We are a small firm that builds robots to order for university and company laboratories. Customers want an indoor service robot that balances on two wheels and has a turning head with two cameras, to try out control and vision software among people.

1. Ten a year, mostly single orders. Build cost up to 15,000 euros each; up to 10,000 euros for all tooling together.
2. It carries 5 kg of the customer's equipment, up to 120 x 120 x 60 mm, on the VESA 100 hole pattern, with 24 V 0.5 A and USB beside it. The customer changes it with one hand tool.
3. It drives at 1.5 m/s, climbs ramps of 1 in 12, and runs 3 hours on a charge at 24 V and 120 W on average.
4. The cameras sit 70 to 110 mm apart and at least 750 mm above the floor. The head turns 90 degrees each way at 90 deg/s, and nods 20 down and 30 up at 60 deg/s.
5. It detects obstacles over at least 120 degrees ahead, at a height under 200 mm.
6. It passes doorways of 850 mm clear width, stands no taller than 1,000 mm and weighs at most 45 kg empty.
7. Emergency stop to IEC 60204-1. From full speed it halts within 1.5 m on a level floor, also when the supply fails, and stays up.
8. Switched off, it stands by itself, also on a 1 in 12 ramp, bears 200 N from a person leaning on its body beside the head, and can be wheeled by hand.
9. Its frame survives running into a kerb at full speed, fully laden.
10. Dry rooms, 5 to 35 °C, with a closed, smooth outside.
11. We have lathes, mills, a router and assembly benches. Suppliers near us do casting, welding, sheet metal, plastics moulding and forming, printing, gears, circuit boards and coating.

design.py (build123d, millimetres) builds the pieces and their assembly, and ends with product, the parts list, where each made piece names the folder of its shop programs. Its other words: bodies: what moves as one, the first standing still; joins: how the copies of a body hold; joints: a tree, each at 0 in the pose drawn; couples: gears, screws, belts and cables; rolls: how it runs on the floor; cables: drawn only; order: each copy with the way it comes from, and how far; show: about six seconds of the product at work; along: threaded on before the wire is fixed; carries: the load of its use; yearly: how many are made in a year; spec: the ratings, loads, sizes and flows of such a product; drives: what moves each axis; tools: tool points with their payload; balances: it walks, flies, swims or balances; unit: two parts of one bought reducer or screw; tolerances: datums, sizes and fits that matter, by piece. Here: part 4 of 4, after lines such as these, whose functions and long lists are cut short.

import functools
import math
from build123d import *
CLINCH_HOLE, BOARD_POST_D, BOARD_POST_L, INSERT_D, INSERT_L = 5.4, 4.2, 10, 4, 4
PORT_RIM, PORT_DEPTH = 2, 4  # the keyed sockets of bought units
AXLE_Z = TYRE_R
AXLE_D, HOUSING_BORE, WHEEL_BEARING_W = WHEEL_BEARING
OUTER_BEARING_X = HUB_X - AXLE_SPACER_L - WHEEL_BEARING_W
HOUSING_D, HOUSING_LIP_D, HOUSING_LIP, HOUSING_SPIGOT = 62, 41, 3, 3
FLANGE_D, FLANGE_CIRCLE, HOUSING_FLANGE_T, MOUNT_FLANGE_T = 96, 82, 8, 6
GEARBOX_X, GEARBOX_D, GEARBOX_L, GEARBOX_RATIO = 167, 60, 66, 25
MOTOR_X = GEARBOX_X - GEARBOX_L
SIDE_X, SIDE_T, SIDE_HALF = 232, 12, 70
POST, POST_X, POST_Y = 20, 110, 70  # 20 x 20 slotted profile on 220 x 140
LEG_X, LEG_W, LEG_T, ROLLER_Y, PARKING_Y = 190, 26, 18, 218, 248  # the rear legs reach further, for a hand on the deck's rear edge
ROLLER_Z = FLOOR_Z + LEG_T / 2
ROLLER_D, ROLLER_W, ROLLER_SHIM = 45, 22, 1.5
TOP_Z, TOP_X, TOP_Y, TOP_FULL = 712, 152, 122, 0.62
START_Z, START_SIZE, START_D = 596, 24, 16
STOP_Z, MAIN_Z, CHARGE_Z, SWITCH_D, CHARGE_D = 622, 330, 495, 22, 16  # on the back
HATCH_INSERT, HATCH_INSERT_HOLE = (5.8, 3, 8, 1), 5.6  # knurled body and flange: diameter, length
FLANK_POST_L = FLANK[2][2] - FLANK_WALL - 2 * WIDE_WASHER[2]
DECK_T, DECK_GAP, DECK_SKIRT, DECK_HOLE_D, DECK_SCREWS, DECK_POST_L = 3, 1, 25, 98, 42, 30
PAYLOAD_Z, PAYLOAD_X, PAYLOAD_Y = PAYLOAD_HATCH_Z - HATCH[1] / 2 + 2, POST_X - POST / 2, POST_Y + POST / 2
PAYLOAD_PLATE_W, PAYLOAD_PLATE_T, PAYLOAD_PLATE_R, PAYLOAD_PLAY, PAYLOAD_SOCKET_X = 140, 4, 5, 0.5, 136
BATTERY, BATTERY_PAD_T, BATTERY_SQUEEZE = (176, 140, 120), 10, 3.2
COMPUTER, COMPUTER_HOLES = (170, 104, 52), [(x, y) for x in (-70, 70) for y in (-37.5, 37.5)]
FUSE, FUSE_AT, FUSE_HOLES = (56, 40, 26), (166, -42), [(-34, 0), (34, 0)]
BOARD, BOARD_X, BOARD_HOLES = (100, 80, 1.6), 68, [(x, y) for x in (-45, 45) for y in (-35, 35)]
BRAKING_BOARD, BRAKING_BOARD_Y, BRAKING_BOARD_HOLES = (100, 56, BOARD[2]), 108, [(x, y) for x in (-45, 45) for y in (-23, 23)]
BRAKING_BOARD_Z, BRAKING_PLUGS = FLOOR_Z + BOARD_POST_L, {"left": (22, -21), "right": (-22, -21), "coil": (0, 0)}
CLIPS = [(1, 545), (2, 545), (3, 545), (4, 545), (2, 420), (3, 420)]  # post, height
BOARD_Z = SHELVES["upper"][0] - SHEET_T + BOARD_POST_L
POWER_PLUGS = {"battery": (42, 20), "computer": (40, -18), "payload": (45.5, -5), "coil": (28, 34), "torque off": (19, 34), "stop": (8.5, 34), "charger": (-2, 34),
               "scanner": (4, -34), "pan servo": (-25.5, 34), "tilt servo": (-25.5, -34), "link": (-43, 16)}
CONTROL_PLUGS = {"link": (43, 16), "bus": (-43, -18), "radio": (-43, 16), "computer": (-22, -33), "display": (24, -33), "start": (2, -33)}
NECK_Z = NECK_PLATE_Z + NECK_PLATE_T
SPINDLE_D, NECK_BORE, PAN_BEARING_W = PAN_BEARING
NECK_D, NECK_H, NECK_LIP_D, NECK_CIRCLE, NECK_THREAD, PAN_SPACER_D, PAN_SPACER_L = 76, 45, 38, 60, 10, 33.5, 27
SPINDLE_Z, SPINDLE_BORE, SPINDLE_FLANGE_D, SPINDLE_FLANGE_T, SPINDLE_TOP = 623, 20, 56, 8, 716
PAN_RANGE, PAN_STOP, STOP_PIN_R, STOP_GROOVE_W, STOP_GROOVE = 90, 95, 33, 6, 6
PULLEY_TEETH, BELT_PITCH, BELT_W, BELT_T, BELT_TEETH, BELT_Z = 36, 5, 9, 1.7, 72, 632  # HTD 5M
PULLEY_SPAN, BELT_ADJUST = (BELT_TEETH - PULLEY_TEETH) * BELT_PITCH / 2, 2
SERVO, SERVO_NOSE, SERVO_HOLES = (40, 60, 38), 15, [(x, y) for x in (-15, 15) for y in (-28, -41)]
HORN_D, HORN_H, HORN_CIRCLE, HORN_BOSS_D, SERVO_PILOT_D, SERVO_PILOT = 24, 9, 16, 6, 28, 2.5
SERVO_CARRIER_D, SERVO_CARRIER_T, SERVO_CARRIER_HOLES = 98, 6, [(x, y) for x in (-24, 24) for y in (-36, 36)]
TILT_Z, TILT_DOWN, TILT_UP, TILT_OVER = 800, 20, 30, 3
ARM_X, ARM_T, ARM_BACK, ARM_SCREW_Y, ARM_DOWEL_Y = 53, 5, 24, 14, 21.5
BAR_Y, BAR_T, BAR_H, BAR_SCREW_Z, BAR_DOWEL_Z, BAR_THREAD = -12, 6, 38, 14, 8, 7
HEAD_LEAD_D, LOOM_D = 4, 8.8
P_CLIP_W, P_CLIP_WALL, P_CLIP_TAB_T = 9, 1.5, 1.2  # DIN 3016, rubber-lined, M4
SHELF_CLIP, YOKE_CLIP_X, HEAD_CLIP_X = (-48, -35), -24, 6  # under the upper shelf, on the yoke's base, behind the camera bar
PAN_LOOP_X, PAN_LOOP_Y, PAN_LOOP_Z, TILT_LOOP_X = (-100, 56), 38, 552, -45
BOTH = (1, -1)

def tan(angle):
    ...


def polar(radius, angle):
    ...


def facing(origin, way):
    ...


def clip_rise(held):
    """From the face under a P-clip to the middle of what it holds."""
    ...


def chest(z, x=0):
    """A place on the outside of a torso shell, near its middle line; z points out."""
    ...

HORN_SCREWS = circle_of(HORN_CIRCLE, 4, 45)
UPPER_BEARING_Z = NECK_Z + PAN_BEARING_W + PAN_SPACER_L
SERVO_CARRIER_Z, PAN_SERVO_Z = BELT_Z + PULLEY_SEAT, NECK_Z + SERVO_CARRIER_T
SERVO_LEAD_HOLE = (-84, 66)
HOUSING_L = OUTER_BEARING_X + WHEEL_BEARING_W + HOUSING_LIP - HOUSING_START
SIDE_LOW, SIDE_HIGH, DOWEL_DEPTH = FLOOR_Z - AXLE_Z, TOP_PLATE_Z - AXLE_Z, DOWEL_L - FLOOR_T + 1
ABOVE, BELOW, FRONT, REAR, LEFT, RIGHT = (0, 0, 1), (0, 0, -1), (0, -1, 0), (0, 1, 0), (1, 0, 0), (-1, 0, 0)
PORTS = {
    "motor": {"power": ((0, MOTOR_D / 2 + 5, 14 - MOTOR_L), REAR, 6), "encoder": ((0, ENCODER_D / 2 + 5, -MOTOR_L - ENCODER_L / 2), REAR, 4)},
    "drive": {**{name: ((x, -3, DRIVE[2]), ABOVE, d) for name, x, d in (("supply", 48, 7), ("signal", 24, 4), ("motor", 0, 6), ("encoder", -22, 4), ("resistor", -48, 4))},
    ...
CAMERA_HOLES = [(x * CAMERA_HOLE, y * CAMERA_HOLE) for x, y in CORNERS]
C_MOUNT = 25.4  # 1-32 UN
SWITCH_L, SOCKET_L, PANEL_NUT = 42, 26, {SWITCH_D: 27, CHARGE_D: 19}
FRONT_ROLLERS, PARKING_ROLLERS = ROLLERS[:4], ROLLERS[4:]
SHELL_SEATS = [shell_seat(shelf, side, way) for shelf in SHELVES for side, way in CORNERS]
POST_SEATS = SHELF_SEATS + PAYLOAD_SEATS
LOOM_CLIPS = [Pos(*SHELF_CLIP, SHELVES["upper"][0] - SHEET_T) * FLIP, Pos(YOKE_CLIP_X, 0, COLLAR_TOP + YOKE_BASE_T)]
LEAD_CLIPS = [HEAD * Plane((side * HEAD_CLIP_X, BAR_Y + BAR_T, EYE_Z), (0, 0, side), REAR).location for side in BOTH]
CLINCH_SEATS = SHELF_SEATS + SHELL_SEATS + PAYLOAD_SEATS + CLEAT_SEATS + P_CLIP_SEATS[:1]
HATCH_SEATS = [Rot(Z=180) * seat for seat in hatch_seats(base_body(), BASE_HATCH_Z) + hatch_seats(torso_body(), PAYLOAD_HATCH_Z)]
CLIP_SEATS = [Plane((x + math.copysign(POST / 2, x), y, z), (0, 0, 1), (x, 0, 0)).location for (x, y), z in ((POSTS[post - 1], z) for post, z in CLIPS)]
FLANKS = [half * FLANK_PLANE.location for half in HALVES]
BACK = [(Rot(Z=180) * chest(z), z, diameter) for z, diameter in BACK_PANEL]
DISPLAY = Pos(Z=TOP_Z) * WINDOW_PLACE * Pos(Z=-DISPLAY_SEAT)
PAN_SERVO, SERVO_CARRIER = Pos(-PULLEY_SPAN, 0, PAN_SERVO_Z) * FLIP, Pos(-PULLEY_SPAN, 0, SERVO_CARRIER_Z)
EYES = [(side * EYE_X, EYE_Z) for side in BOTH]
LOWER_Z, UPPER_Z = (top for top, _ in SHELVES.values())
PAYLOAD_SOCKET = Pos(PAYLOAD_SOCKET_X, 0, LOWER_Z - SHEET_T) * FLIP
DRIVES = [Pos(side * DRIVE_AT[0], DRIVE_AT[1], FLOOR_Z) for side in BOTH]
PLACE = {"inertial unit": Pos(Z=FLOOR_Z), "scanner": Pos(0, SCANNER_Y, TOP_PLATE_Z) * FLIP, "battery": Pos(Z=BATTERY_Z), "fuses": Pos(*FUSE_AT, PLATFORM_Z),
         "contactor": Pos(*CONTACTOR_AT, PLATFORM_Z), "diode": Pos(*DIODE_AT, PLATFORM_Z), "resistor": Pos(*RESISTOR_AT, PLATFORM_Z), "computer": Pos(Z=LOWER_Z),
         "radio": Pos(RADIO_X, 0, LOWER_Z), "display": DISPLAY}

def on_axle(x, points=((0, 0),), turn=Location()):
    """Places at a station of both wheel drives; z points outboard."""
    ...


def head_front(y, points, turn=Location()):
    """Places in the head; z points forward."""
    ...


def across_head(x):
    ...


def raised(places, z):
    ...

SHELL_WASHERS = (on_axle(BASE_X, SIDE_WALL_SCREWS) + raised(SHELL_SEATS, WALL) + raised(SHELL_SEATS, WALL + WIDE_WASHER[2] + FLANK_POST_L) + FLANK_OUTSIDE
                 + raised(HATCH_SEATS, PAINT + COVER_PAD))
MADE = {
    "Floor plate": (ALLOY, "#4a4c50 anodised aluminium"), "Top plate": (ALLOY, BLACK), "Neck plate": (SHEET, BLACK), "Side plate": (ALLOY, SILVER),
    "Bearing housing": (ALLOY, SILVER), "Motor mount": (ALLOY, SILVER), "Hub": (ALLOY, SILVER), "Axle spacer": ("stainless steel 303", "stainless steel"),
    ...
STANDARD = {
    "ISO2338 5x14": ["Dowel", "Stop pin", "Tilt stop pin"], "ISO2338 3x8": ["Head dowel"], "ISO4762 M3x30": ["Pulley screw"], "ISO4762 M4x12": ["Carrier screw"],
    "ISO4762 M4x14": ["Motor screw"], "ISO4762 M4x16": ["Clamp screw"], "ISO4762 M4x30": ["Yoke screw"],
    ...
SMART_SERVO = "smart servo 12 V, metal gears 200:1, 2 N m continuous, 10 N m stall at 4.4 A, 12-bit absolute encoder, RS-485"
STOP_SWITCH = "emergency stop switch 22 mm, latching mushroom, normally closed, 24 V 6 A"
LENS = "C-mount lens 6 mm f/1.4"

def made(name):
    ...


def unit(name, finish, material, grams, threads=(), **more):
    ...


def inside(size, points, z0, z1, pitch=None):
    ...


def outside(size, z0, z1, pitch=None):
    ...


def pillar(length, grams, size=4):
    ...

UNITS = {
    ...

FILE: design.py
    "Shelf grommet": unit("rubber grommet 18 x 22 for a 2 mm sheet", "black rubber", "rubber", 1.2),
    "Shelf washer": unit("thick washer DIN 7349 4.3x12x1.6", "zinc steel", "steel", 1.2),
    "Carrier washer": unit("thick washer DIN 7349 4.3x12x1.6", "zinc steel", "steel", 1.2),
    "Shell washer": unit("wide washer DIN 522 4.3x15x1", "stainless steel", "stainless steel", 1.3),
    "Hatch insert": unit("flanged heat-set insert M4", "brass", "brass", 0.6, inside(4, [(0, 0)], HATCH_INSERT[1], -HATCH_INSERT[3])),
    "Cable clip": unit("cable tie with a snap-in foot for slot 6", "black plastic", "PA6", 1, flexible=True),
    "Loom P-clip": unit("rubber-lined cable clamp DIN 3016 for 8 mm, band 9, M4", "zinc steel", "steel", 3),
    "Lead P-clip": unit("rubber-lined cable clamp DIN 3016 for 4 mm, band 9, M4", "zinc steel", "steel", 2),
    "Start button": unit("square push button 16 mm, 24 V 1 A", "#ececea plastic", "PC", 9, outside(START_D, 0, -14, 1)),
    "Emergency stop switch": unit(STOP_SWITCH, "yellow plastic", "PA6", 35, outside(SWITCH_D, 0, -14, 1)),
    "Emergency stop button": unit(STOP_SWITCH, "red plastic", "PA6", 12),
    "Main switch": unit("rotary battery switch 22 mm, 32 V 50 A", "black plastic", "PA6", 60, outside(SWITCH_D, 0, -14, 1)),
    "Charging socket": unit("panel socket 16 mm, four poles, sunk female contacts, 60 V 10 A", "nickel", "zinc", 20, outside(CHARGE_D, 0, -14, 1)),
    "Payload socket": unit("panel socket 16 mm, six poles, sunk female contacts, 60 V 4 A", "nickel", "zinc", 20, outside(CHARGE_D, 0, -14, 1)),
    "Large panel nut": unit("panel nut M22 x 1", "nickel", "brass", 6, inside(SWITCH_D, [(0, 0)], 0, -3, 1)),
    "Small panel nut": unit("panel nut M16 x 1", "nickel", "brass", 3, inside(CHARGE_D, [(0, 0)], 0, -3, 1)),
    "Flank pillar": pillar(FLANK_POST_L, 5),
    "Deck pillar": pillar(DECK_POST_L, 11),
    "Board pillar": pillar(BOARD_POST_L, 2, 3),
    "Wheel bearing inner ring": unit("sealed ball bearing 6204-2RS C3, 20 x 47 x 14", "steel", "steel", 30),
    "Wheel bearing outer ring": unit("sealed ball bearing 6204-2RS C3, 20 x 47 x 14", "steel", "steel", 76),
    "Pan bearing inner ring": unit("sealed ball bearing 6806, 30 x 42 x 7", "steel", "steel", 10),
    "Pan bearing outer ring": unit("sealed ball bearing 6806, 30 x 42 x 7", "steel", "steel", 16),
    "Tilt bearing inner ring": unit("flanged ball bearing F688, 8 x 16 x 5", "steel", "steel", 1.4),
    "Tilt bearing outer ring": unit("flanged ball bearing F688, 8 x 16 x 5", "steel", "steel", 3),
    "Servo case": unit(SMART_SERVO, "black plastic", "PA6-GF30", 150, inside(3, SERVO_HOLES, 0, -7)),
    "Servo horn": unit(SMART_SERVO, "aluminium", "aluminium", 15, inside(3, HORN_SCREWS, HORN_H, HORN_H - 7)),
    # Both pulleys are stock blanks, whose bores and hubs the supplier finishes
    "Spindle pulley": unit(f"timing pulley HTD 5M, {PULLEY_TEETH} teeth, one flange, bore 30 H7 with keyway", "aluminium", "aluminium", 62),
    "Servo pulley": unit(f"timing pulley HTD 5M, {PULLEY_TEETH} teeth, one flange, with a seat for a 6806 bearing", "aluminium", "aluminium", 48),
    "Pan belt": unit(f"toothed belt HTD {BELT_TEETH * BELT_PITCH}-5M-9", "black rubber", "rubber", 12),
    "Tilt buffer": unit("rubber sleeve 4.8 x 8 x 8, 80 Shore A", "black rubber", "rubber", 0.3),
    "Camera": unit("USB camera 5 V 1.2 W, global shutter, with trigger input, C-mount", "#1d1d1f paint", "aluminium", 55,
                   inside(3, CAMERA_HOLES, 0, -6) + inside(C_MOUNT, [(0, 0)], BAR_T + 0.3, BAR_T - 6, 0.794)),
    "Lens": unit(LENS, "#121214 paint", "aluminium", 45, outside(C_MOUNT, 0, -4, 0.794)),
    "Lens glass": unit(LENS, "#1b2a36 glass", "glass", 6),
}


def copies(name, *numbers):
    return [f"{name}-{n}" for n in numbers]


def run_of(name, last, first=1):
    return copies(name, *range(first, last + 1))


def put(names, way=None, travel=30, **more):
    step = {"put": [names] if isinstance(names, str) else names, **more}
    return {**step, "from": list(way), "travel": travel} if way else step


def group(name, *steps):
    return {"group": name, "steps": list(steps)}


def way_of(place, sign=1):
    return tuple(sign * v for v in Plane(place).z_dir)


def bearing(name, n):
    return [f"{name} bearing inner ring-{n}", f"{name} bearing outer ring-{n}"]


def drive_steps(n, out, inward):
    return [
        group(f"axle {n}", put(f"Stub axle-{n}"), put(bearing("Wheel", n), out, 140), put(f"Axle spacer-{n}", out, 130), put(bearing("Wheel", n + 2), out, 120),
              put(f"Coupling key-{n}", (0, out[0], 0), 10)),
        group(f"gearmotor {n}", put([f"Gearbox {part}-{n}" for part in ("housing", "output", "input")]), put(f"Motor mount-{n}", out, 40),
              put(run_of("Gearbox screw", 4 * n, 4 * n - 3), out, 60), put([f"Wheel motor stator-{n}", f"Wheel motor rotor-{n}"], inward),
              put(run_of("Motor screw", 4 * n, 4 * n - 3), inward, 20)),
        group(f"drive {n}", put(f"Side plate-{n}"), put(f"Bearing housing-{n}", inward, 60), put(f"@axle {n}", inward, 160), put(f"Circlip-{n}", inward, 40),
              put(f"Coupling-{n}", inward), put(f"@gearmotor {n}", inward, 50), put(run_of("Flange screw", 6 * n, 6 * n - 5), inward, 28),
              put(run_of("Clamp screw", 2 * n, 2 * n - 1), ABOVE, 50)),
        put(f"@drive {n}", ABOVE, 40)]


def wheel_steps(n, out, inward):
    bolts, nuts, screws = (run_of(name, 4 * n, 4 * n - 3) for name in ("Rim bolt", "Rim nut", "Rim screw with thread lock"))
    return [
        group(f"tyre {n}", put(f"Rim half-{n}"), put(f"Tyre-{n}", out, 110), put(f"Rim half-{n + 2}", out, 70), put(bolts, inward, 60), put(nuts, out, 60),
              put(f"Tyre valve-{n}", out, 45)),
        group(f"wheel {n}", put(f"Hub-{n}"), put(f"@tyre {n}", out, 110), put(screws, out, 60)),
        put(f"Axle spacer-{n + 2}", out, 100), put(f"Hub key-{n}", (0, out[0], 0), 10), put(f"@wheel {n}", out, 120), put(f"Axle washer-{n}", out), put(f"Axle nut-{n}", out)]


def roller_steps(n):
    out, inward = way_of(FRONT_ROLLERS[n - 1]), way_of(FRONT_ROLLERS[n - 1], -1)
    return [
        group(f"roller {n}", put(f"Roller-{n}"), put(bearing("Roller", n), inward, 10), put(f"Roller spacer-{n}", out, 20), put(bearing("Roller", n + 4), out, 10)),
        put(f"Roller shim-{n}", out, 35), put(f"@roller {n}", out, 34), put(f"Roller nut-{n}", out, 12)]


def parking_roller_steps(n):
    """Both nuts of a pin are run down until its two springs lie flat; then one goes back a quarter of a turn."""
    out = way_of(PARKING_ROLLERS[n - 1])
    return [put(f"Friction washer-{n}", out, 35), put(f"Parking roller-{n}", out, 34), put(f"Disc spring-{n}", out, 12), put(f"Roller nut-{n + 4}", out, 12)]


def some_along(name, places, numbers, travel, sign=1):
    return [put(f"{name}-{n}", way_of(places[n - 1], sign), travel) for n in numbers]


def each_along(name, places, travel):
    return some_along(name, places, range(1, len(places) + 1), travel)


CLINCH_NUTS = {"Lower shelf-1": [*range(1, 5), *range(9, 13)], "Upper shelf-1": [*range(5, 9), *range(13, 17), 23], "Payload shelf-1": range(17, 23)}
FLANK_WASHERS = {"Flank-1": range(21, 29, 2), "Flank-2": range(22, 29, 2)}


def shelf_nuts(shelf):
    return some_along("Clinch nut", CLINCH_SEATS, CLINCH_NUTS[shelf], 6, -1)


def shelf_screws(first):
    return [step for name, travel in (("Shelf washer", 5), ("Shelf screw", 35)) for step in some_along(name, POST_SEATS, range(first, first + 4), travel)]


def shell_washers(first, last):
    return some_along("Shell washer", SHELL_WASHERS, range(first, last + 1), 5)


def panel_steps(names, nut, place):
    return [put(names, way_of(place), 50), put(nut, way_of(place, -1), 45)]


ORDER = [
    put("Floor plate-1"), put(run_of("Dowel", 4), ABOVE, 15), *drive_steps(1, LEFT, RIGHT), *drive_steps(2, RIGHT, LEFT), put(run_of("Chassis screw", 4), BELOW),
    put(run_of("Anti-tip leg", 2), FRONT, 70), put(run_of("Parking leg", 2), REAR, 70), put(run_of("Leg washer", 8), BELOW), put(run_of("Leg bolt", 8), BELOW),
    put("Inertial unit-1", FRONT, 110), put(run_of("Inertial unit screw", 2), BELOW), put(run_of("Servo drive", 2), ABOVE, 90), put(run_of("Drive screw", 4), BELOW),
    group("braking board", put("Braking board-1"), put(run_of("Winding resistor", 6), BELOW, 10)),
    put(run_of("Board pillar", 4), ABOVE, 10), put("@braking board", ABOVE, 60), put(run_of("Board screw", 12, 9) + run_of("Resistor screw", 6), ABOVE),
    group("platform", put("Top plate-1"), put(run_of("Plate grommet", 3), ABOVE, 10), put(run_of("Post", 4), ABOVE, 10), put(run_of("Post foot screw", 4), BELOW),
          put("Laser scanner-1", BELOW, 10), put(run_of("Rangefinder screw", 2), ABOVE)),
    put("@platform", ABOVE, 80), put(run_of("Chassis screw", 8, 5), ABOVE),
    put(["Contactor-1", "Fuse holder-1", "Braking resistor-1", "Charging diode-1"], ABOVE), put(run_of("Foot screw", 8), ABOVE, 60),
    put("Battery tray-1", ABOVE, 430), put("Battery pad-1", ABOVE), put("Battery-1", ABOVE, 430), put("Battery strap-1", ABOVE, 140),
    put(run_of("Tray washer", 4), ABOVE), put(run_of("Tray screw", 4), ABOVE),
    group("payload shelf", put("Payload shelf-1"), *shelf_nuts("Payload shelf-1")), put("@payload shelf", ABOVE, 300), *shelf_screws(9),
    group("lower shelf", put("Lower shelf-1"), *shelf_nuts("Lower shelf-1"), *panel_steps("Payload socket-1", "Small panel nut-3", PAYLOAD_SOCKET),
          put(["Computer-1", "Radio-1"], ABOVE, 10), put(run_of("Computer screw", 4) + run_of("Radio screw", 2), BELOW)),
    put("@lower shelf", ABOVE, 200), *shelf_screws(1),
    group("upper shelf", put("Upper shelf-1"), *shelf_nuts("Upper shelf-1"), put(run_of("Board standoff", 8), BELOW, 15), put("Shelf grommet-1", ABOVE, 10),
          put(["Power board-1", "Control board-1"], ABOVE, 20), put(run_of("Board screw", 8), ABOVE), put("Loom P-clip-1", BELOW), put("P-clip screw-1", BELOW)),
    put("@upper shelf", ABOVE, 100), *shelf_screws(5),
    *each_along("Cable clip", CLIP_SEATS, 6),
    group("pan servo", put("Servo carrier-1"), put(["Servo case-1", "Servo horn-1"], ABOVE, 20), put(run_of("Pan servo screw", 4), BELOW)),
    group("servo pulley", put("Servo pulley-1"), put(bearing("Pan", 3), ABOVE, 10)),
    group("neck", put("Neck housing-1"), put(bearing("Pan", 2), BELOW, 45), put("Pan spacer-1", BELOW, 40), put(bearing("Pan", 1), BELOW, 10), put("Neck plate-1", BELOW, 10),
          put(run_of("Neck screw", 4), BELOW), put("Spindle-1", ABOVE, 80), put("Spindle key-1", FRONT, 10), put("Spindle pulley-1", BELOW, 35), put("Spindle nut-1", BELOW, 15),
          put("@pan servo", ABOVE), put(run_of("Carrier washer", 4), BELOW), put(run_of("Carrier screw", 4), BELOW),
          put("Horn spacer-1", BELOW), put("Pan belt-1", BELOW), put("@servo pulley", BELOW, 15), put(run_of("Pulley screw", 4), BELOW, 35),
          put(run_of("Deck pillar", 4), ABOVE, 15), put("Neck grommet-1", ABOVE, 10)),
    put("@neck", ABOVE, 40), put(run_of("Post screw", 4), ABOVE),
    group("collar", put("Collar-1"), put("Stop pin-1", BELOW, 15)), put("@collar", ABOVE),
    group("base front", put("Base front shell-1"), put("End wall-3", LEFT, 10), put("End wall-2", RIGHT, 10)), put("@base front", FRONT, 240),
    group("base rear", put("Base rear shell-1"), put("End wall-1", LEFT, 10), put("End wall-4", RIGHT, 10), *some_along("Hatch insert", HATCH_SEATS, (1, 2), 6, -1)),
    put("@base rear", REAR, 270), *shell_washers(1, 12),
    put(run_of("End wall screw with lock patch", 6), LEFT, 20), put(run_of("End wall screw with lock patch", 12, 7), RIGHT, 20),
    put(copies("Roller pin", 1, 4), LEFT, 65), put(copies("Roller pin", 2, 3), RIGHT, 65), *(step for n in range(1, 5) for step in roller_steps(n) + parking_roller_steps(n)),
    *wheel_steps(1, LEFT, RIGHT), *wheel_steps(2, RIGHT, LEFT),
    group("torso front", put("Torso front shell-1"), *panel_steps("Start button-1", "Small panel nut-1", chest(START_Z))), put("@torso front", FRONT, 170),
    group("torso rear", put("Torso rear shell-1"), *panel_steps(["Emergency stop switch-1", "Emergency stop button-1"], "Large panel nut-1", BACK[0][0]),
          *panel_steps("Main switch-1", "Large panel nut-2", BACK[1][0]), *panel_steps("Charging socket-1", "Small panel nut-2", BACK[2][0]),
          *some_along("Hatch insert", HATCH_SEATS, (3, 4), 6, -1)),
    put("@torso rear", REAR, 170), *shell_washers(13, 20), *each_along("Flank pillar", SHELL_SEATS, 12),
    *(step for (flank, washers), place in zip(FLANK_WASHERS.items(), FLANKS)
      for step in (group(flank, put(flank), *some_along("Shell washer", SHELL_WASHERS, washers, 5, -1)), put(f"@{flank}", way_of(place), 20))),
    *shell_washers(29, 36), *each_along("Flank screw", SHELL_SEATS, 14),
    put("Payload plate-1", REAR, 260), put(run_of("Payload plate screw", 2), REAR, 80),
    put(["Base cover-1", "Payload cover-1"], REAR), *shell_washers(37, 40), *each_along("Cover screw", HATCH_SEATS, 12),
    group("deck", put("Deck-1"), put(run_of("Insert", 2), way_of(DISPLAY, -1), 10), put("Display-1", way_of(DISPLAY, -1), 20),
          put(run_of("Display screw", 2), way_of(DISPLAY, -1), 20), put("Deck window-1", way_of(DISPLAY), 10)),
    put("@deck", ABOVE, 50), put(run_of("Deck screw", 4), ABOVE),
    group("yoke", put("Yoke base-1"), put(run_of("Head dowel", 2), LEFT, 10), put(run_of("Head dowel", 4, 3), RIGHT, 10),
          put("Servo arm-1", LEFT, 10), put(run_of("Arm screw", 2), LEFT, 20), put("Bearing arm-1", RIGHT, 10), put(run_of("Arm screw", 4, 3), RIGHT, 20),
          put(["Servo case-2", "Servo horn-2"], RIGHT, 20), put(run_of("Servo screw", 4), LEFT, 20), put("Chin plate-1", FRONT, 40),
          put(copies("Chin screw", 1, 3), ABOVE, 15), put(copies("Chin screw", 2, 4), BELOW, 15)),
    put("@yoke", ABOVE, 10), put(run_of("Yoke screw", 4), ABOVE, 90), put("Loom P-clip-2", ABOVE, 90), put("P-clip screw-2", ABOVE, 90),
    group("face", put("Face plate-1"), put(run_of("Insert", 6, 3), REAR, 10), put(run_of("Eye ring", 2) + ["Beak-1"], FRONT, 20)),
    group("eyes", put("Camera bar-1"), put(run_of("Head dowel", 6, 5), LEFT, 10), put(run_of("Head dowel", 8, 7), RIGHT, 10), put("Cheek-1", LEFT, 10),
          put(run_of("Bar screw", 2), LEFT, 12), put(run_of("Camera", 2), REAR, 10), put(run_of("Camera screw", 4), FRONT, 15),
          put(["Lens-1", "Lens glass-1"], FRONT), put(["Lens-2", "Lens glass-2"], FRONT), put("@face", FRONT, 30), put(run_of("Face screw", 4), REAR, 40)),
    put("@eyes", path=[[2.5, 0, 0], [0, 0, 115]]), put(run_of("Horn screw", 4), LEFT, 15),
    group("idler cheek", put("Tilt pivot-1"), put(bearing("Tilt", 1), LEFT, 10), put("Cheek-2", RIGHT, 20), put("Pivot washer-1", RIGHT, 15), put("Pivot nut-1", RIGHT, 15)),
    put("@idler cheek", path=[[-10, 0, 0], [0, 50, 0]]), put(run_of("Bar screw", 4, 3), RIGHT, 12),
    put("Tilt stop pin-1", LEFT, 15), put("Tilt buffer-1", LEFT, 10), put("Tilt stop pin-2", RIGHT, 15), put("Tilt buffer-2", RIGHT, 10),
    put(run_of("Lead P-clip", 2), REAR, 40), put(run_of("P-clip screw", 4, 3), REAR, 40),
    put("Hood-1", REAR, 70), put(run_of("Hood screw", 2), LEFT, 40), put(run_of("Hood screw", 4, 3), RIGHT, 40),
]


def wheel_body(n):
    return ([f"{name}-{n}" for name in ("Stub axle", "Coupling", "Coupling key", "Gearbox output", "Hub key", "Hub", "Tyre", "Tyre valve", "Axle washer", "Axle nut")]
            + [f"{name}-{k}" for name in ("Wheel bearing inner ring", "Axle spacer", "Rim half") for k in (n, n + 2)]
            + [copy for name in ("Rim screw with thread lock", "Rim bolt", "Rim nut") for copy in run_of(name, 4 * n, 4 * n - 3)] + run_of("Clamp screw", 2 * n, 2 * n - 1))


WHEELS = {"left": 1, "right": 2}
BODIES = {
    "frame": [],
    **{f"{side} wheel": wheel_body(n) for side, n in WHEELS.items()},
    **{f"{side} rotor": [f"Wheel motor rotor-{n}", f"Gearbox input-{n}"] for side, n in WHEELS.items()},
    **{f"roller {n}": [f"Roller-{n}", *copies("Roller bearing outer ring", n, n + 4)] for n in range(1, 5)},
    **{f"roller {n + 4}": [f"Parking roller-{n}"] for n in range(1, 5)},
    "pan pulley": ["Servo horn-1", "Horn spacer-1", "Servo pulley-1", "Pan bearing outer ring-3", *run_of("Pulley screw", 4)],
    "neck": [*(f"{name}-1" for name in ("Spindle", "Pan spacer", "Spindle pulley", "Spindle key", "Spindle nut", "Collar", "Stop pin", "Yoke base", "Servo arm", "Bearing arm",
                                        "Chin plate", "Tilt bearing outer ring")), "Servo case-2", "Loom P-clip-2", "P-clip screw-2",
             *run_of("Pan bearing inner ring", 2), *run_of("Tilt stop pin", 2),
             *run_of("Tilt buffer", 2), *(copy for name in ("Yoke screw", "Arm screw", "Servo screw", "Chin screw", "Head dowel") for copy in run_of(name, 4))],
    "head": [*(f"{name}-1" for name in ("Tilt pivot", "Pivot washer", "Pivot nut", "Tilt bearing inner ring", "Camera bar", "Face plate", "Beak", "Hood")), "Servo horn-2",
             *(copy for name in ("Cheek", "Camera", "Lens", "Lens glass", "Eye ring", "Lead P-clip") for copy in run_of(name, 2)),
             *run_of("Head dowel", 8, 5), *run_of("Insert", 6, 3), *run_of("P-clip screw", 4, 3),
             *(copy for name in ("Horn screw", "Bar screw", "Camera screw", "Face screw", "Hood screw") for copy in run_of(name, 4))],
}
JOINS = [
    *([dowel, "Floor plate-1", "press"] for dowel in run_of("Dowel", 4)), ["Stop pin-1", "Collar-1", "press"],
    *([a, f"Tilt stop pin-{n}", "press"] for n, arm in enumerate(("Servo arm-1", "Bearing arm-1"), 1) for a in (arm, f"Tilt buffer-{n}")),
    *([f"{a}-{n}", f"{b}-{n}", how] for n in WHEELS.values() for a, b, how in (
        ("Circlip", "Bearing housing", "snap"), ("Coupling", "Stub axle", "clamp"), ("Coupling", "Gearbox output", "clamp"),
        ("Hub key", "Stub axle", "press"), ("Coupling key", "Stub axle", "press"))),
    *([f"Gearbox input-{n}", f"Wheel motor rotor-{n}", "press"] for n in WHEELS.values()),  # the gearbox's own clamping hub grips the flatted shaft
    *([f"Wheel bearing inner ring-{k}", f"Stub axle-{n}", "press"] for n in WHEELS.values() for k in (n, n + 2)),
    *([f"Wheel bearing outer ring-{k}", f"Bearing housing-{n}", "press"] for n in WHEELS.values() for k in (n, n + 2)),  # with the housing warmed to 80 C
    *([f"Tyre-{n}", f"Rim half-{k}", "press"] for n in WHEELS.values() for k in (n, n + 2)),  # the tube's pressure also holds the beads on the lips
    *([f"Tyre valve-{n}", f"Rim half-{n + 2}", "press"] for n in WHEELS.values()),  # it is part of the tube, and comes through the rim from inside
    *([f"Cable clip-{n}", f"Post-{post}", "snap"] for n, (post, _) in enumerate(CLIPS, 1)),
    *([f"Roller bearing outer ring-{k}", f"Roller-{n}", "press"] for n in range(1, 5) for k in (n, n + 4)),
    *([outer, "Neck housing-1", "press"] for outer in run_of("Pan bearing outer ring", 2)),
    ["Pan bearing outer ring-3", "Servo pulley-1", "press"], ["Spindle key-1", "Spindle-1", "press"], ["Tilt bearing inner ring-1", "Tilt pivot-1", "press"],
    *([f"Head dowel-{n}", "Yoke base-1" if n < 5 else "Camera bar-1", "press"] for n in range(1, 9)),
    *([f"Clinch nut-{n}", shelf, "press"] for shelf, numbers in CLINCH_NUTS.items() for n in numbers),
    *([f"Shell washer-{n}", flank, "glue"] for flank, numbers in FLANK_WASHERS.items() for n in numbers),
    *([standoff, "Upper shelf-1", "press"] for standoff in run_of("Board standoff", 8)),
    *([resistor, "Braking board-1", "solder"] for resistor in run_of("Winding resistor", 6)),
    *([grommet, "Top plate-1", "snap"] for grommet in run_of("Plate grommet", 3)), ["Neck grommet-1", "Neck plate-1", "snap"], ["Shelf grommet-1", "Upper shelf-1", "snap"],
    *([f"End wall-{n}", f"Base {half} shell-1", "glue"] for half, numbers in (("front", (2, 3)), ("rear", (1, 4))) for n in numbers),
    *([f"Insert-{n}", "Deck-1" if n < 3 else "Face plate-1", "press"] for n in range(1, 7)),  # knurled, and melted in with a hot tip
    *([f"Hatch insert-{n}", "Base rear shell-1" if n < 3 else "Torso rear shell-1", "press"] for n in range(1, 5)),  # melted in likewise, from inside
    *([piece, "Face plate-1", "glue"] for piece in ("Eye ring-1", "Eye ring-2", "Beak-1")),
    ["Deck window-1", "Deck-1", "glue"], ["Battery pad-1", "Battery tray-1", "glue"],
]


def hinge(name, on, point, axis, moves=None, **more):
    return {"name": name, "type": "hinge", "on": on, "moves": moves or name, "at": list(point), "axis": list(axis), **more}


JOINTS = [
    *(hinge(f"{name} {part}", "frame", (side * x, 0, AXLE_Z), LEFT) for name, side in zip(WHEELS, BOTH) for part, x in (("wheel", OUTER_BEARING_X), ("rotor", MOTOR_X))),
    *(hinge(f"roller {n}", "frame", place.position, LEFT) for n, place in enumerate(raised(FRONT_ROLLERS, ROLLER_W / 2), 1)),
    *(hinge(f"roller {n + 4}", "frame", place.position, LEFT, holds_by=[f"Friction washer-{n}", f"Parking roller-{n}"])
      for n, place in enumerate(raised(PARKING_ROLLERS, ROLLER_W / 2), 1)),
    hinge("pan", "frame", (0, 0, UPPER_BEARING_Z), ABOVE, "neck", range=[-PAN_RANGE, PAN_RANGE]),
    hinge("pan pulley", "frame", (-PULLEY_SPAN, 0, BELT_Z + BELT_W / 2), ABOVE),
    hinge("tilt", "neck", (0, 0, TILT_Z), LEFT, "head", range=[-TILT_UP, TILT_DOWN]),
]


def lead(diameter, colour, *corners):
    """A cable along straight runs with round bends. A corner is (x, y, z), or (x, y, z, body) if it isn't on the frame."""
    points, bodies = [Vector(corner[:3]) for corner in corners], [corner[3] if len(corner) > 3 else "frame" for corner in corners]
    ways = [(b - a).normalized() for a, b in zip(points, points[1:])]
    through = [(bodies[0], points[0], ways[0])]
    for body, point, before, after in zip(bodies[1:], points[1:], ways, ways[1:]):
        setback = 3.4 * diameter * tan(before.get_angle(after) / 2)
        through += [(body, point - before * setback, before), (body, point + after * setback, after)] if setback > 1 else [(body, point, after)]
    through.append((bodies[-1], points[-1], ways[-1]))
    return {"d": diameter, "finish": f"{colour} rubber", "through": [[body, list(point), list(way)] for body, point, way in through]}


def plug(places, name, side, height):
    """A cable's end in a plug on a board, and the corner above it."""
    x, y = places[name]
    return [(side * BOARD_X + x, y, BOARD_Z + BOARD[2] + 1), (side * BOARD_X + x, y, height)]


def power(name, height=612):
    return plug(POWER_PLUGS, name, 1, height)


def control(name, height=612):
    return plug(CONTROL_PLUGS, name, -1, height)


def braking(name, height):
    x, y = BRAKING_PLUGS[name]
    return [(x, BRAKING_BOARD_Y + y, z) for z in (BRAKING_BOARD_Z + BOARD[2] + 1, height)]


def tail(place, length, run, x=0):
    """A cable's end in the back of a panel switch, and the corner behind it."""
    return [tuple((place * Pos(x, 0, -depth)).position) for depth in (length + PORT_RIM - PORT_DEPTH, length + run)]


def port(name, socket, run=None, place=None):
    """A cable's end in a unit's socket, and the corner in front of it."""
    seat = (place or PLACE[name]) * facing(*PORTS[name][socket][:2])
    return [tuple((seat * Pos(Z=z)).position) for z in ([PORT_RIM - PORT_DEPTH, run] if run else [PORT_RIM - PORT_DEPTH])]


def drive_port(n, socket, run=None):
    return port("drive", socket, run, DRIVES[n - 1])


def windings_lead(side):
    socket, (x, y, z) = drive_port(WHEELS[side], "windings", 22)
    end, above = braking(side, z)
    return lead(4, "orange", socket, (x, y, z), (x, above[1], z), above, end)


# The loom's middle line. Between the clips on shelf and yoke 570 mm lie free, in a service loop over the computer and up the spindle: pan twists it 160 deg/m
SHELF_LOOM_Z, YOKE_LOOM_Z = ((place * Pos(Z=clip_rise(LOOM_D))).position.Z for place in LOOM_CLIPS)

LOOM = [(SHELF_CLIP[0] + P_CLIP_W, SHELF_CLIP[1], SHELF_LOOM_Z), (PAN_LOOP_X[0], SHELF_CLIP[1], SHELF_LOOM_Z), (PAN_LOOP_X[0], PAN_LOOP_Y, SHELF_LOOM_Z),
        (PAN_LOOP_X[0] + 30, PAN_LOOP_Y, SHELF_LOOM_Z), (PAN_LOOP_X[1] - 30, PAN_LOOP_Y, PAN_LOOP_Z), (PAN_LOOP_X[1], PAN_LOOP_Y, PAN_LOOP_Z), (PAN_LOOP_X[1], 0, PAN_LOOP_Z),
        (0, 0, PAN_LOOP_Z), (0, 0, YOKE_LOOM_Z, "neck"), (TILT_LOOP_X, 0, YOKE_LOOM_Z, "neck"), (TILT_LOOP_X, 0, TILT_Z, "neck")]


def strand(angle):
    """The corners of one lead of the loom, which begins at that angle about the middle line."""
    points = [Vector(corner[:3]) for corner in LOOM]
    ways = [(b - a).normalized() for a, b in zip(points, points[1:])]
    corners = [points[0] + Vector(0, *polar((LOOM_D - HEAD_LEAD_D) / 2, angle))]
    for point, before, after in zip(points[1:], ways, ways[1:] + ways[-1:]):
        mitre = before + after
        corners.append(corners[-1] + before * ((point - corners[-1]).dot(mitre) / before.dot(mitre)))
    return [(*corner, *middle[3:]) for corner, middle in zip(corners, LOOM)]


def tilt_servo_lead():
    *loom, (x, y, _, _) = strand(90)
    start = power("tilt servo", 610)
    round_shelf = [(start[0][0], -72, 610), (start[0][0], -72, 546), (start[0][0], SHELF_CLIP[1], 546), (0, *loom[0][1:])]
    socket = port("servo", "back", 24, across_head(ARM_X))[::-1]
    return lead(HEAD_LEAD_D, "black", *start, *round_shelf, *loom, (x, y, 778, "neck"), *((*point, "neck") for point in socket))


def camera_lead(side, camera, clip):
    """From the yoke's clip it makes a slack bow, and crosses to the head along the tilt axis, so that a nod draws no length."""
    loom, (x, y, z) = strand(side * 60 - 90), (clip * Pos(Z=clip_rise(HEAD_LEAD_D))).position
    in_head = [(x, loom[-1][1], TILT_Z), (x, y, z - P_CLIP_W), (x, y, z + 20), (x, 46, z + 14), *port("camera", "in", 26, camera)[::-1]]
    return lead(HEAD_LEAD_D, "black", *port("computer", f"camera {side}", loom[0][2] - LOWER_Z - COMPUTER[2]), *loom, *((*point, "head") for point in in_head))


# Rails
#   24 V, 40 A   battery, 40 A fuse, main switch, the fuse block's switched bar, contactor, the block's drive bar; the minus has a bar of its own there
#   24 V, 2 x 20 A peak   from the drive bar: both servo drives, which feed the wheel motors (10 A each) and the braking resistor
#   24 V, 7.5 A  fuse on the switched bar, lead, power board (5 A fuse, diodes): computer (1 A), payload socket (0.5 A, 1 A fuse), coils (0.15 A), both converters
#   24 V, 2 A    fuse on the drive bar, third core of that lead: the power board charges the drives through a relay and 22 ohm before the contactor closes,
#                and reads the bar's voltage, so that a welded contactor is found at each stop
#   12 V, 5 A    converter on the power board: laser scanner (0.3 A, 1 A fuse) and, behind the stop relay, pan and tilt servos (1 A each, 2 A peak, 3 A fuses)
#   5 V, 1 A     a second converter, which a stalled servo can't pull down: control board, inertial unit, radio; 3.3 V on the control board: controller, display
#   29 V, 5 A    charging socket, blocking diode, the battery's charging port (7.5 A fuse): the socket is dead without the charger
# Inputs and outputs
#   wheel encoders and Hall sensors: their own drive; drives and inertial unit: one CAN lead from the control board
#   servos: RS-485 from the control board, through the power board's plugs; cameras and payload (USB), scanner (Ethernet): computer
#   start button, radio, display: control board
# Stop, category 1 of IEC 60204-1
#   The stop button, or a bridge in the charger's plug, takes the feed from the power board's delay relay, which a capacitor holds for about 2 s more. The controller
#   reads that at once, halts the head, brakes to a stand (1.1 m and 1.2 s from 1.5 m/s) and sets the body down on its parking rollers
#   The delay relay then drops the contactor, the servos' stop relay, the precharge relay, the drives' torque-off inputs and the braking relays, whatever the
#   controller does, and so cuts all four drives; the watchdog drops them with no delay
#   Without current the braking relays close each wheel motor's windings through 3 x 1 ohm: 5 A and 7 N m at 1.5 m/s, which stops the robot in 1.2 m
#   These resistors also work for as long as the robot is wheeled about switched off, so they are screwed to the floor plate
# On the upper shelf two sockets are alike only where their pins are. JST VH: computer 2 poles, battery 3, servos 4; XH: coils 2, serial 3, CAN 4, link 10;
#   PH: payload 2, scanner 3, radio 4; ZH: charger's bridge 2, start button 3, display 4; Micro-Fit: stop button
# The leads to shells and deck hang in service loops, so that they are plugged in with the shell 170 out
CABLES = [
    lead(7, "red", *port("battery", "main", FUSE_AT[0] - 18 - BATTERY[0] / 2), *port("fuses", "battery")),
    lead(7, "red", *port("fuses", "switch", 44), (130, 30, 300), (132, 96, 276), (-70, 96, 276), (-70, 90, 324), *tail(BACK[1][0], SWITCH_L, 26)[::-1]),
    lead(7, "red", *port("fuses", "contactor", 56), *port("contactor", "main", 30)[::-1]),
    lead(7, "red", *port("fuses", "drives", 80), *drive_port(1, "supply", 168)[::-1]),
    lead(7, "red", *drive_port(1, "bus right"), *drive_port(2, "bus left")),
    lead(5, "red", *port("fuses", "branch", 100), (138, 66, 385), (138, 66, 617), *power("battery", 617)[::-1]),
    lead(3, "black", *power("coil", 608), (129, 46, 608), (131, 65, 585), (131, 65, 364), (158, 44, 346), (160, 40, 310), *port("contactor", "coil", 22)[::-1]),
    lead(3, "yellow", *power("torque off", 612), (100, 54, 612), (131, 54, 612), (132, 74, 590), (132, 74, 370), (144, 66, 330), (143, 65, 196), *drive_port(1, "signal", 28)[::-1]),
    lead(3, "yellow", *tail(BACK[0][0], SWITCH_L, 14), (28, 74, 617), (28, 74, 490), (76, 74, 490), (76, 74, 616), *power("stop", 616)[::-1]),
    lead(4, "red", *tail(BACK[2][0], SOCKET_L, 16, -1.8), (60, 102, 490), (60, 102, 524), (-128, 96, 524), (-128, 96, 270), *port("diode", "in", 22)[::-1]),
    lead(4, "red", *port("diode", "out", 71), (-140, 52, 319), *port("battery", "charge")),
    lead(3, "black", *tail(BACK[2][0], SOCKET_L, 28, 1.8), (-80, 88, 490), (-80, 88, 560), (52, 86, 560), (52, 86, 610), *power("charger", 610)[::-1]),
    lead(4, "red", *power("computer"), (132, -66, 612), (132, -66, 505), *port("computer", "power", 36)[::-1]),
    lead(3, "red", *power("payload", 607), (140, -40, 607), (141, -73, 607), (141, -73, 526), *tail(PAYLOAD_SOCKET, SOCKET_L, 22, 1.8)[::-1]),
    lead(3, "grey", *tail(PAYLOAD_SOCKET, SOCKET_L, 18, -1.8), *port("computer", "payload")),
    *(lead(6, "orange", *port("motor", "power", 20, motor), *drive_port(n, "motor", 45)[::-1]) for n, motor in enumerate(on_axle(MOTOR_X), 1)),
    *(lead(4, "grey", *port("motor", "encoder", 18, motor), (side * 30, 36, 204), *drive_port(n, "encoder", 22)[::-1]) for n, (side, motor) in enumerate(zip(BOTH, on_axle(MOTOR_X)), 1)),
    lead(4, "black", *port("resistor", "in", 17), (-166, 42, 272), *drive_port(2, "resistor", 104)[::-1]),
    lead(4, "blue", *control("bus"), (-143, -66, 612), (-143, -66, 300), (-143, -58, 260), (-143, -58, 114), *port("inertial unit", "in", 28)[::-1]),
    lead(4, "blue", *port("inertial unit", "out", 18), (0, 42, 184), *drive_port(2, "signal", 16)[::-1]),
    lead(4, "blue", *drive_port(2, "link left"), *drive_port(1, "link right")),  # CAN and torque-off pass from drive to drive
    lead(3, "yellow", *drive_port(1, "link left", 16), (164, 100, 150), *braking("coil", 150)[::-1]),  # and torque-off on to the braking relays
    *map(windings_lead, WHEELS),
    lead(3, "red", *power("scanner", 610), (72, -88, 610), (72, -88, 440), (-136, -90, 440), (-137, -64, 300), (-137, -64, 202), *port("scanner", "power", 45)[::-1]),
    lead(4, "grey", *port("computer", "scanner", 27), (-136, -67, 500), (-136, -67, 400), (-138, -56, 300), (-138, -56, 194), *port("scanner", "data", 45)[::-1]),
    lead(3, "grey", *power("link", 606), *control("link", 606)[::-1]),
    lead(3, "black", *control("radio"), (-134, 68, 612), (-134, 68, 489), *port("radio", "in", 16)[::-1]),
    lead(3, "black", *control("computer", 606), (-78, -76, 606), *port("computer", "serial", 24)[::-1]),
    lead(3, "black", *control("display", 618), (60, -48, 618), (84, -20, 630), (84, -20, 666), (70, 30, 666), (126, 36, 666), *port("display", "in", 24)[::-1]),
    lead(3, "black", *control("start", 610), (-56, -74, 610), (-56, -74, 480), (-26, -74, 480), (-26, -76, 592), *tail(chest(START_Z), SOCKET_L, 24)[::-1]),
    lead(4, "black", *power("pan servo", 614), (-88, SERVO_LEAD_HOLE[1], 614), *port("servo", "tail", SERVO_LEAD_HOLE[1] + SERVO_NOSE - SERVO[1], PAN_SERVO)[::-1]),
    tilt_servo_lead(),
    *map(camera_lead, BOTH, head_front(BAR_Y + BAR_T, EYES), LEAD_CLIPS),
]

product = {
    "name": "Two-wheeled self-balancing service robot with camera head",
    "yearly": 10,
    "pieces": {
        **{name: made(name) for name in MADE},
        **{name: {"bought": size} for size, names in STANDARD.items() for name in names},
        **{name: {**made(name), "inside": "#1e1f22 paint"} for name in ("Base front shell", "Base rear shell", "Deck")},
        **UNITS,
    },
    "bodies": BODIES,
    "joins": JOINS,
    "joints": JOINTS,
    "couples": [
        *({"follows": f"{side} rotor", "drive": f"{side} wheel", "ratio": GEARBOX_RATIO, "between": [f"Gearbox input-{n}", f"Gearbox output-{n}"], "unit": True}
          for side, n in WHEELS.items()),
        {"follows": "pan pulley", "drive": "pan", "between": ["Servo pulley-1", "Spindle pulley-1"], "belt": "Pan belt-1"},
    ],
    "drives": [
        *({"joint": f"{side} wheel", "by": [f"Wheel motor stator-{n}", f"Wheel motor rotor-{n}"], "rated": 11, "peak": 22, "speed": 540} for side, n in WHEELS.items()),
        {"joint": "pan", "by": ["Servo case-1", "Servo horn-1"], "rated": 1.5, "peak": 4.5, "speed": 90},  # both servos are limited to 2 A
        {"joint": "tilt", "by": ["Servo case-2", "Servo horn-2"], "rated": 2, "peak": 4.5, "speed": 60},
    ],
    "tools": [{"on": "Payload plate-1", "at": [0, 0, PAYLOAD_Z + PAYLOAD_PLATE_T], "payload_kg": 5}],
    "balances": True,  # the body's pitch about the axle is a free axis with no joint of its own
    "rolls": {"along": list(FRONT), "wheels": [[f"{side} wheel", f"Tyre-{n}"] for side, n in WHEELS.items()]},
    "carries": [{"on": ["Payload plate-1"], "newtons": 50}],
    "cables": CABLES,
    "order": ORDER,
    "tolerances": {  # JS7 about the seats as drawn gives N7 on the bearings' size
        "Side plate": {"general": "ISO 2768-mK", "datums": [[SIDE_HALF - 5, SIDE_LOW + 5, 0], [HOUSING_D / 2, 0, SIDE_T / 2], [0, SIDE_LOW, SIDE_T / 2]],
                       "features": [{"at": [HOUSING_D / 2, 0, SIDE_T / 2], "size": "H7", "ra": 1.6}]},
        "Bearing housing": {"general": "ISO 2768-mK", "datums": [[0, FLANGE_D / 2 - 3, HOUSING_SPIGOT + HOUSING_FLANGE_T], [HOUSING_D / 2, 0, HOUSING_L / 2]],
                            "features": [{"at": [HOUSING_BORE / 2, 0, HOUSING_L / 2], "size": "JS7", "position": 0.03, "ra": 0.8}]},
        "Neck housing": {"general": "ISO 2768-mK", "datums": [[NECK_D / 2 - 3, 0, 0], [NECK_BORE / 2, 0, NECK_H / 2]],
                         "features": [{"at": [NECK_BORE / 2, 0, NECK_H / 2], "size": "JS7", "ra": 0.8}]},
        # js6 about these journals as drawn gives g6 on 30; they are masked for anodising
        "Spindle": {"general": "ISO 2768-mK", "datums": [[SPINDLE_D / 2, 0, NECK_Z - SPINDLE_Z], [0, SPINDLE_FLANGE_D / 2 - 2, SPINDLE_TOP - SPINDLE_Z]],
                    "features": [{"at": [SPINDLE_D / 2, 0, NECK_Z - SPINDLE_Z], "size": "js6", "ra": 0.8}]},
        "Servo carrier": {"general": "ISO 2768-mK", "datums": [[SERVO_CARRIER_D / 2 - 3, 0, PAN_SERVO_Z - SERVO_CARRIER_Z], [SPINDLE_D / 2, 0, PAN_BEARING_W / 2]],
                          "features": [{"at": [SPINDLE_D / 2, 0, PAN_BEARING_W / 2], "size": "js6", "ra": 0.8}]},
    },
    "show": [
        {"move": {"roll": 450}, "seconds": 1.5},
        {"move": {"pan": 75, "tilt": -20}, "seconds": 1},
        {"move": {"pan": -75, "tilt": 15}, "seconds": 1.5},
        {"move": {"pan": 0, "tilt": -28}, "seconds": 1},
        {"move": {"roll": 0, "tilt": 0}, "seconds": 1.5},
    ],
    "spec": {
        "grams": 40000,
        "volts": 24, "watts": 120, "run_hours": 3, "mates": [["Payload plate-1", "VESA 100"]],
        "loads": [
            {"on": "Anti-tip leg-1", "newtons": 1400, "way": [0, 0.45, 0.89], "at": [LEG_X, -ROLLER_Y, ROLLER_Z]},  # a kerb stops the wheels at 1.5 m/s, and the body lands on its rollers
            {"on": "Neck plate-1", "newtons": 900, "way": list(FRONT), "at": [0, -POST_Y, NECK_Z]},  # the laden torso swings on in that landing
            {"on": "Deck-1", "newtons": 200, "way": list(BELOW), "at": [-POST_X - POST, 0, TOP_Z - 10]},  # a hand leaning on it
        ],
    },
}
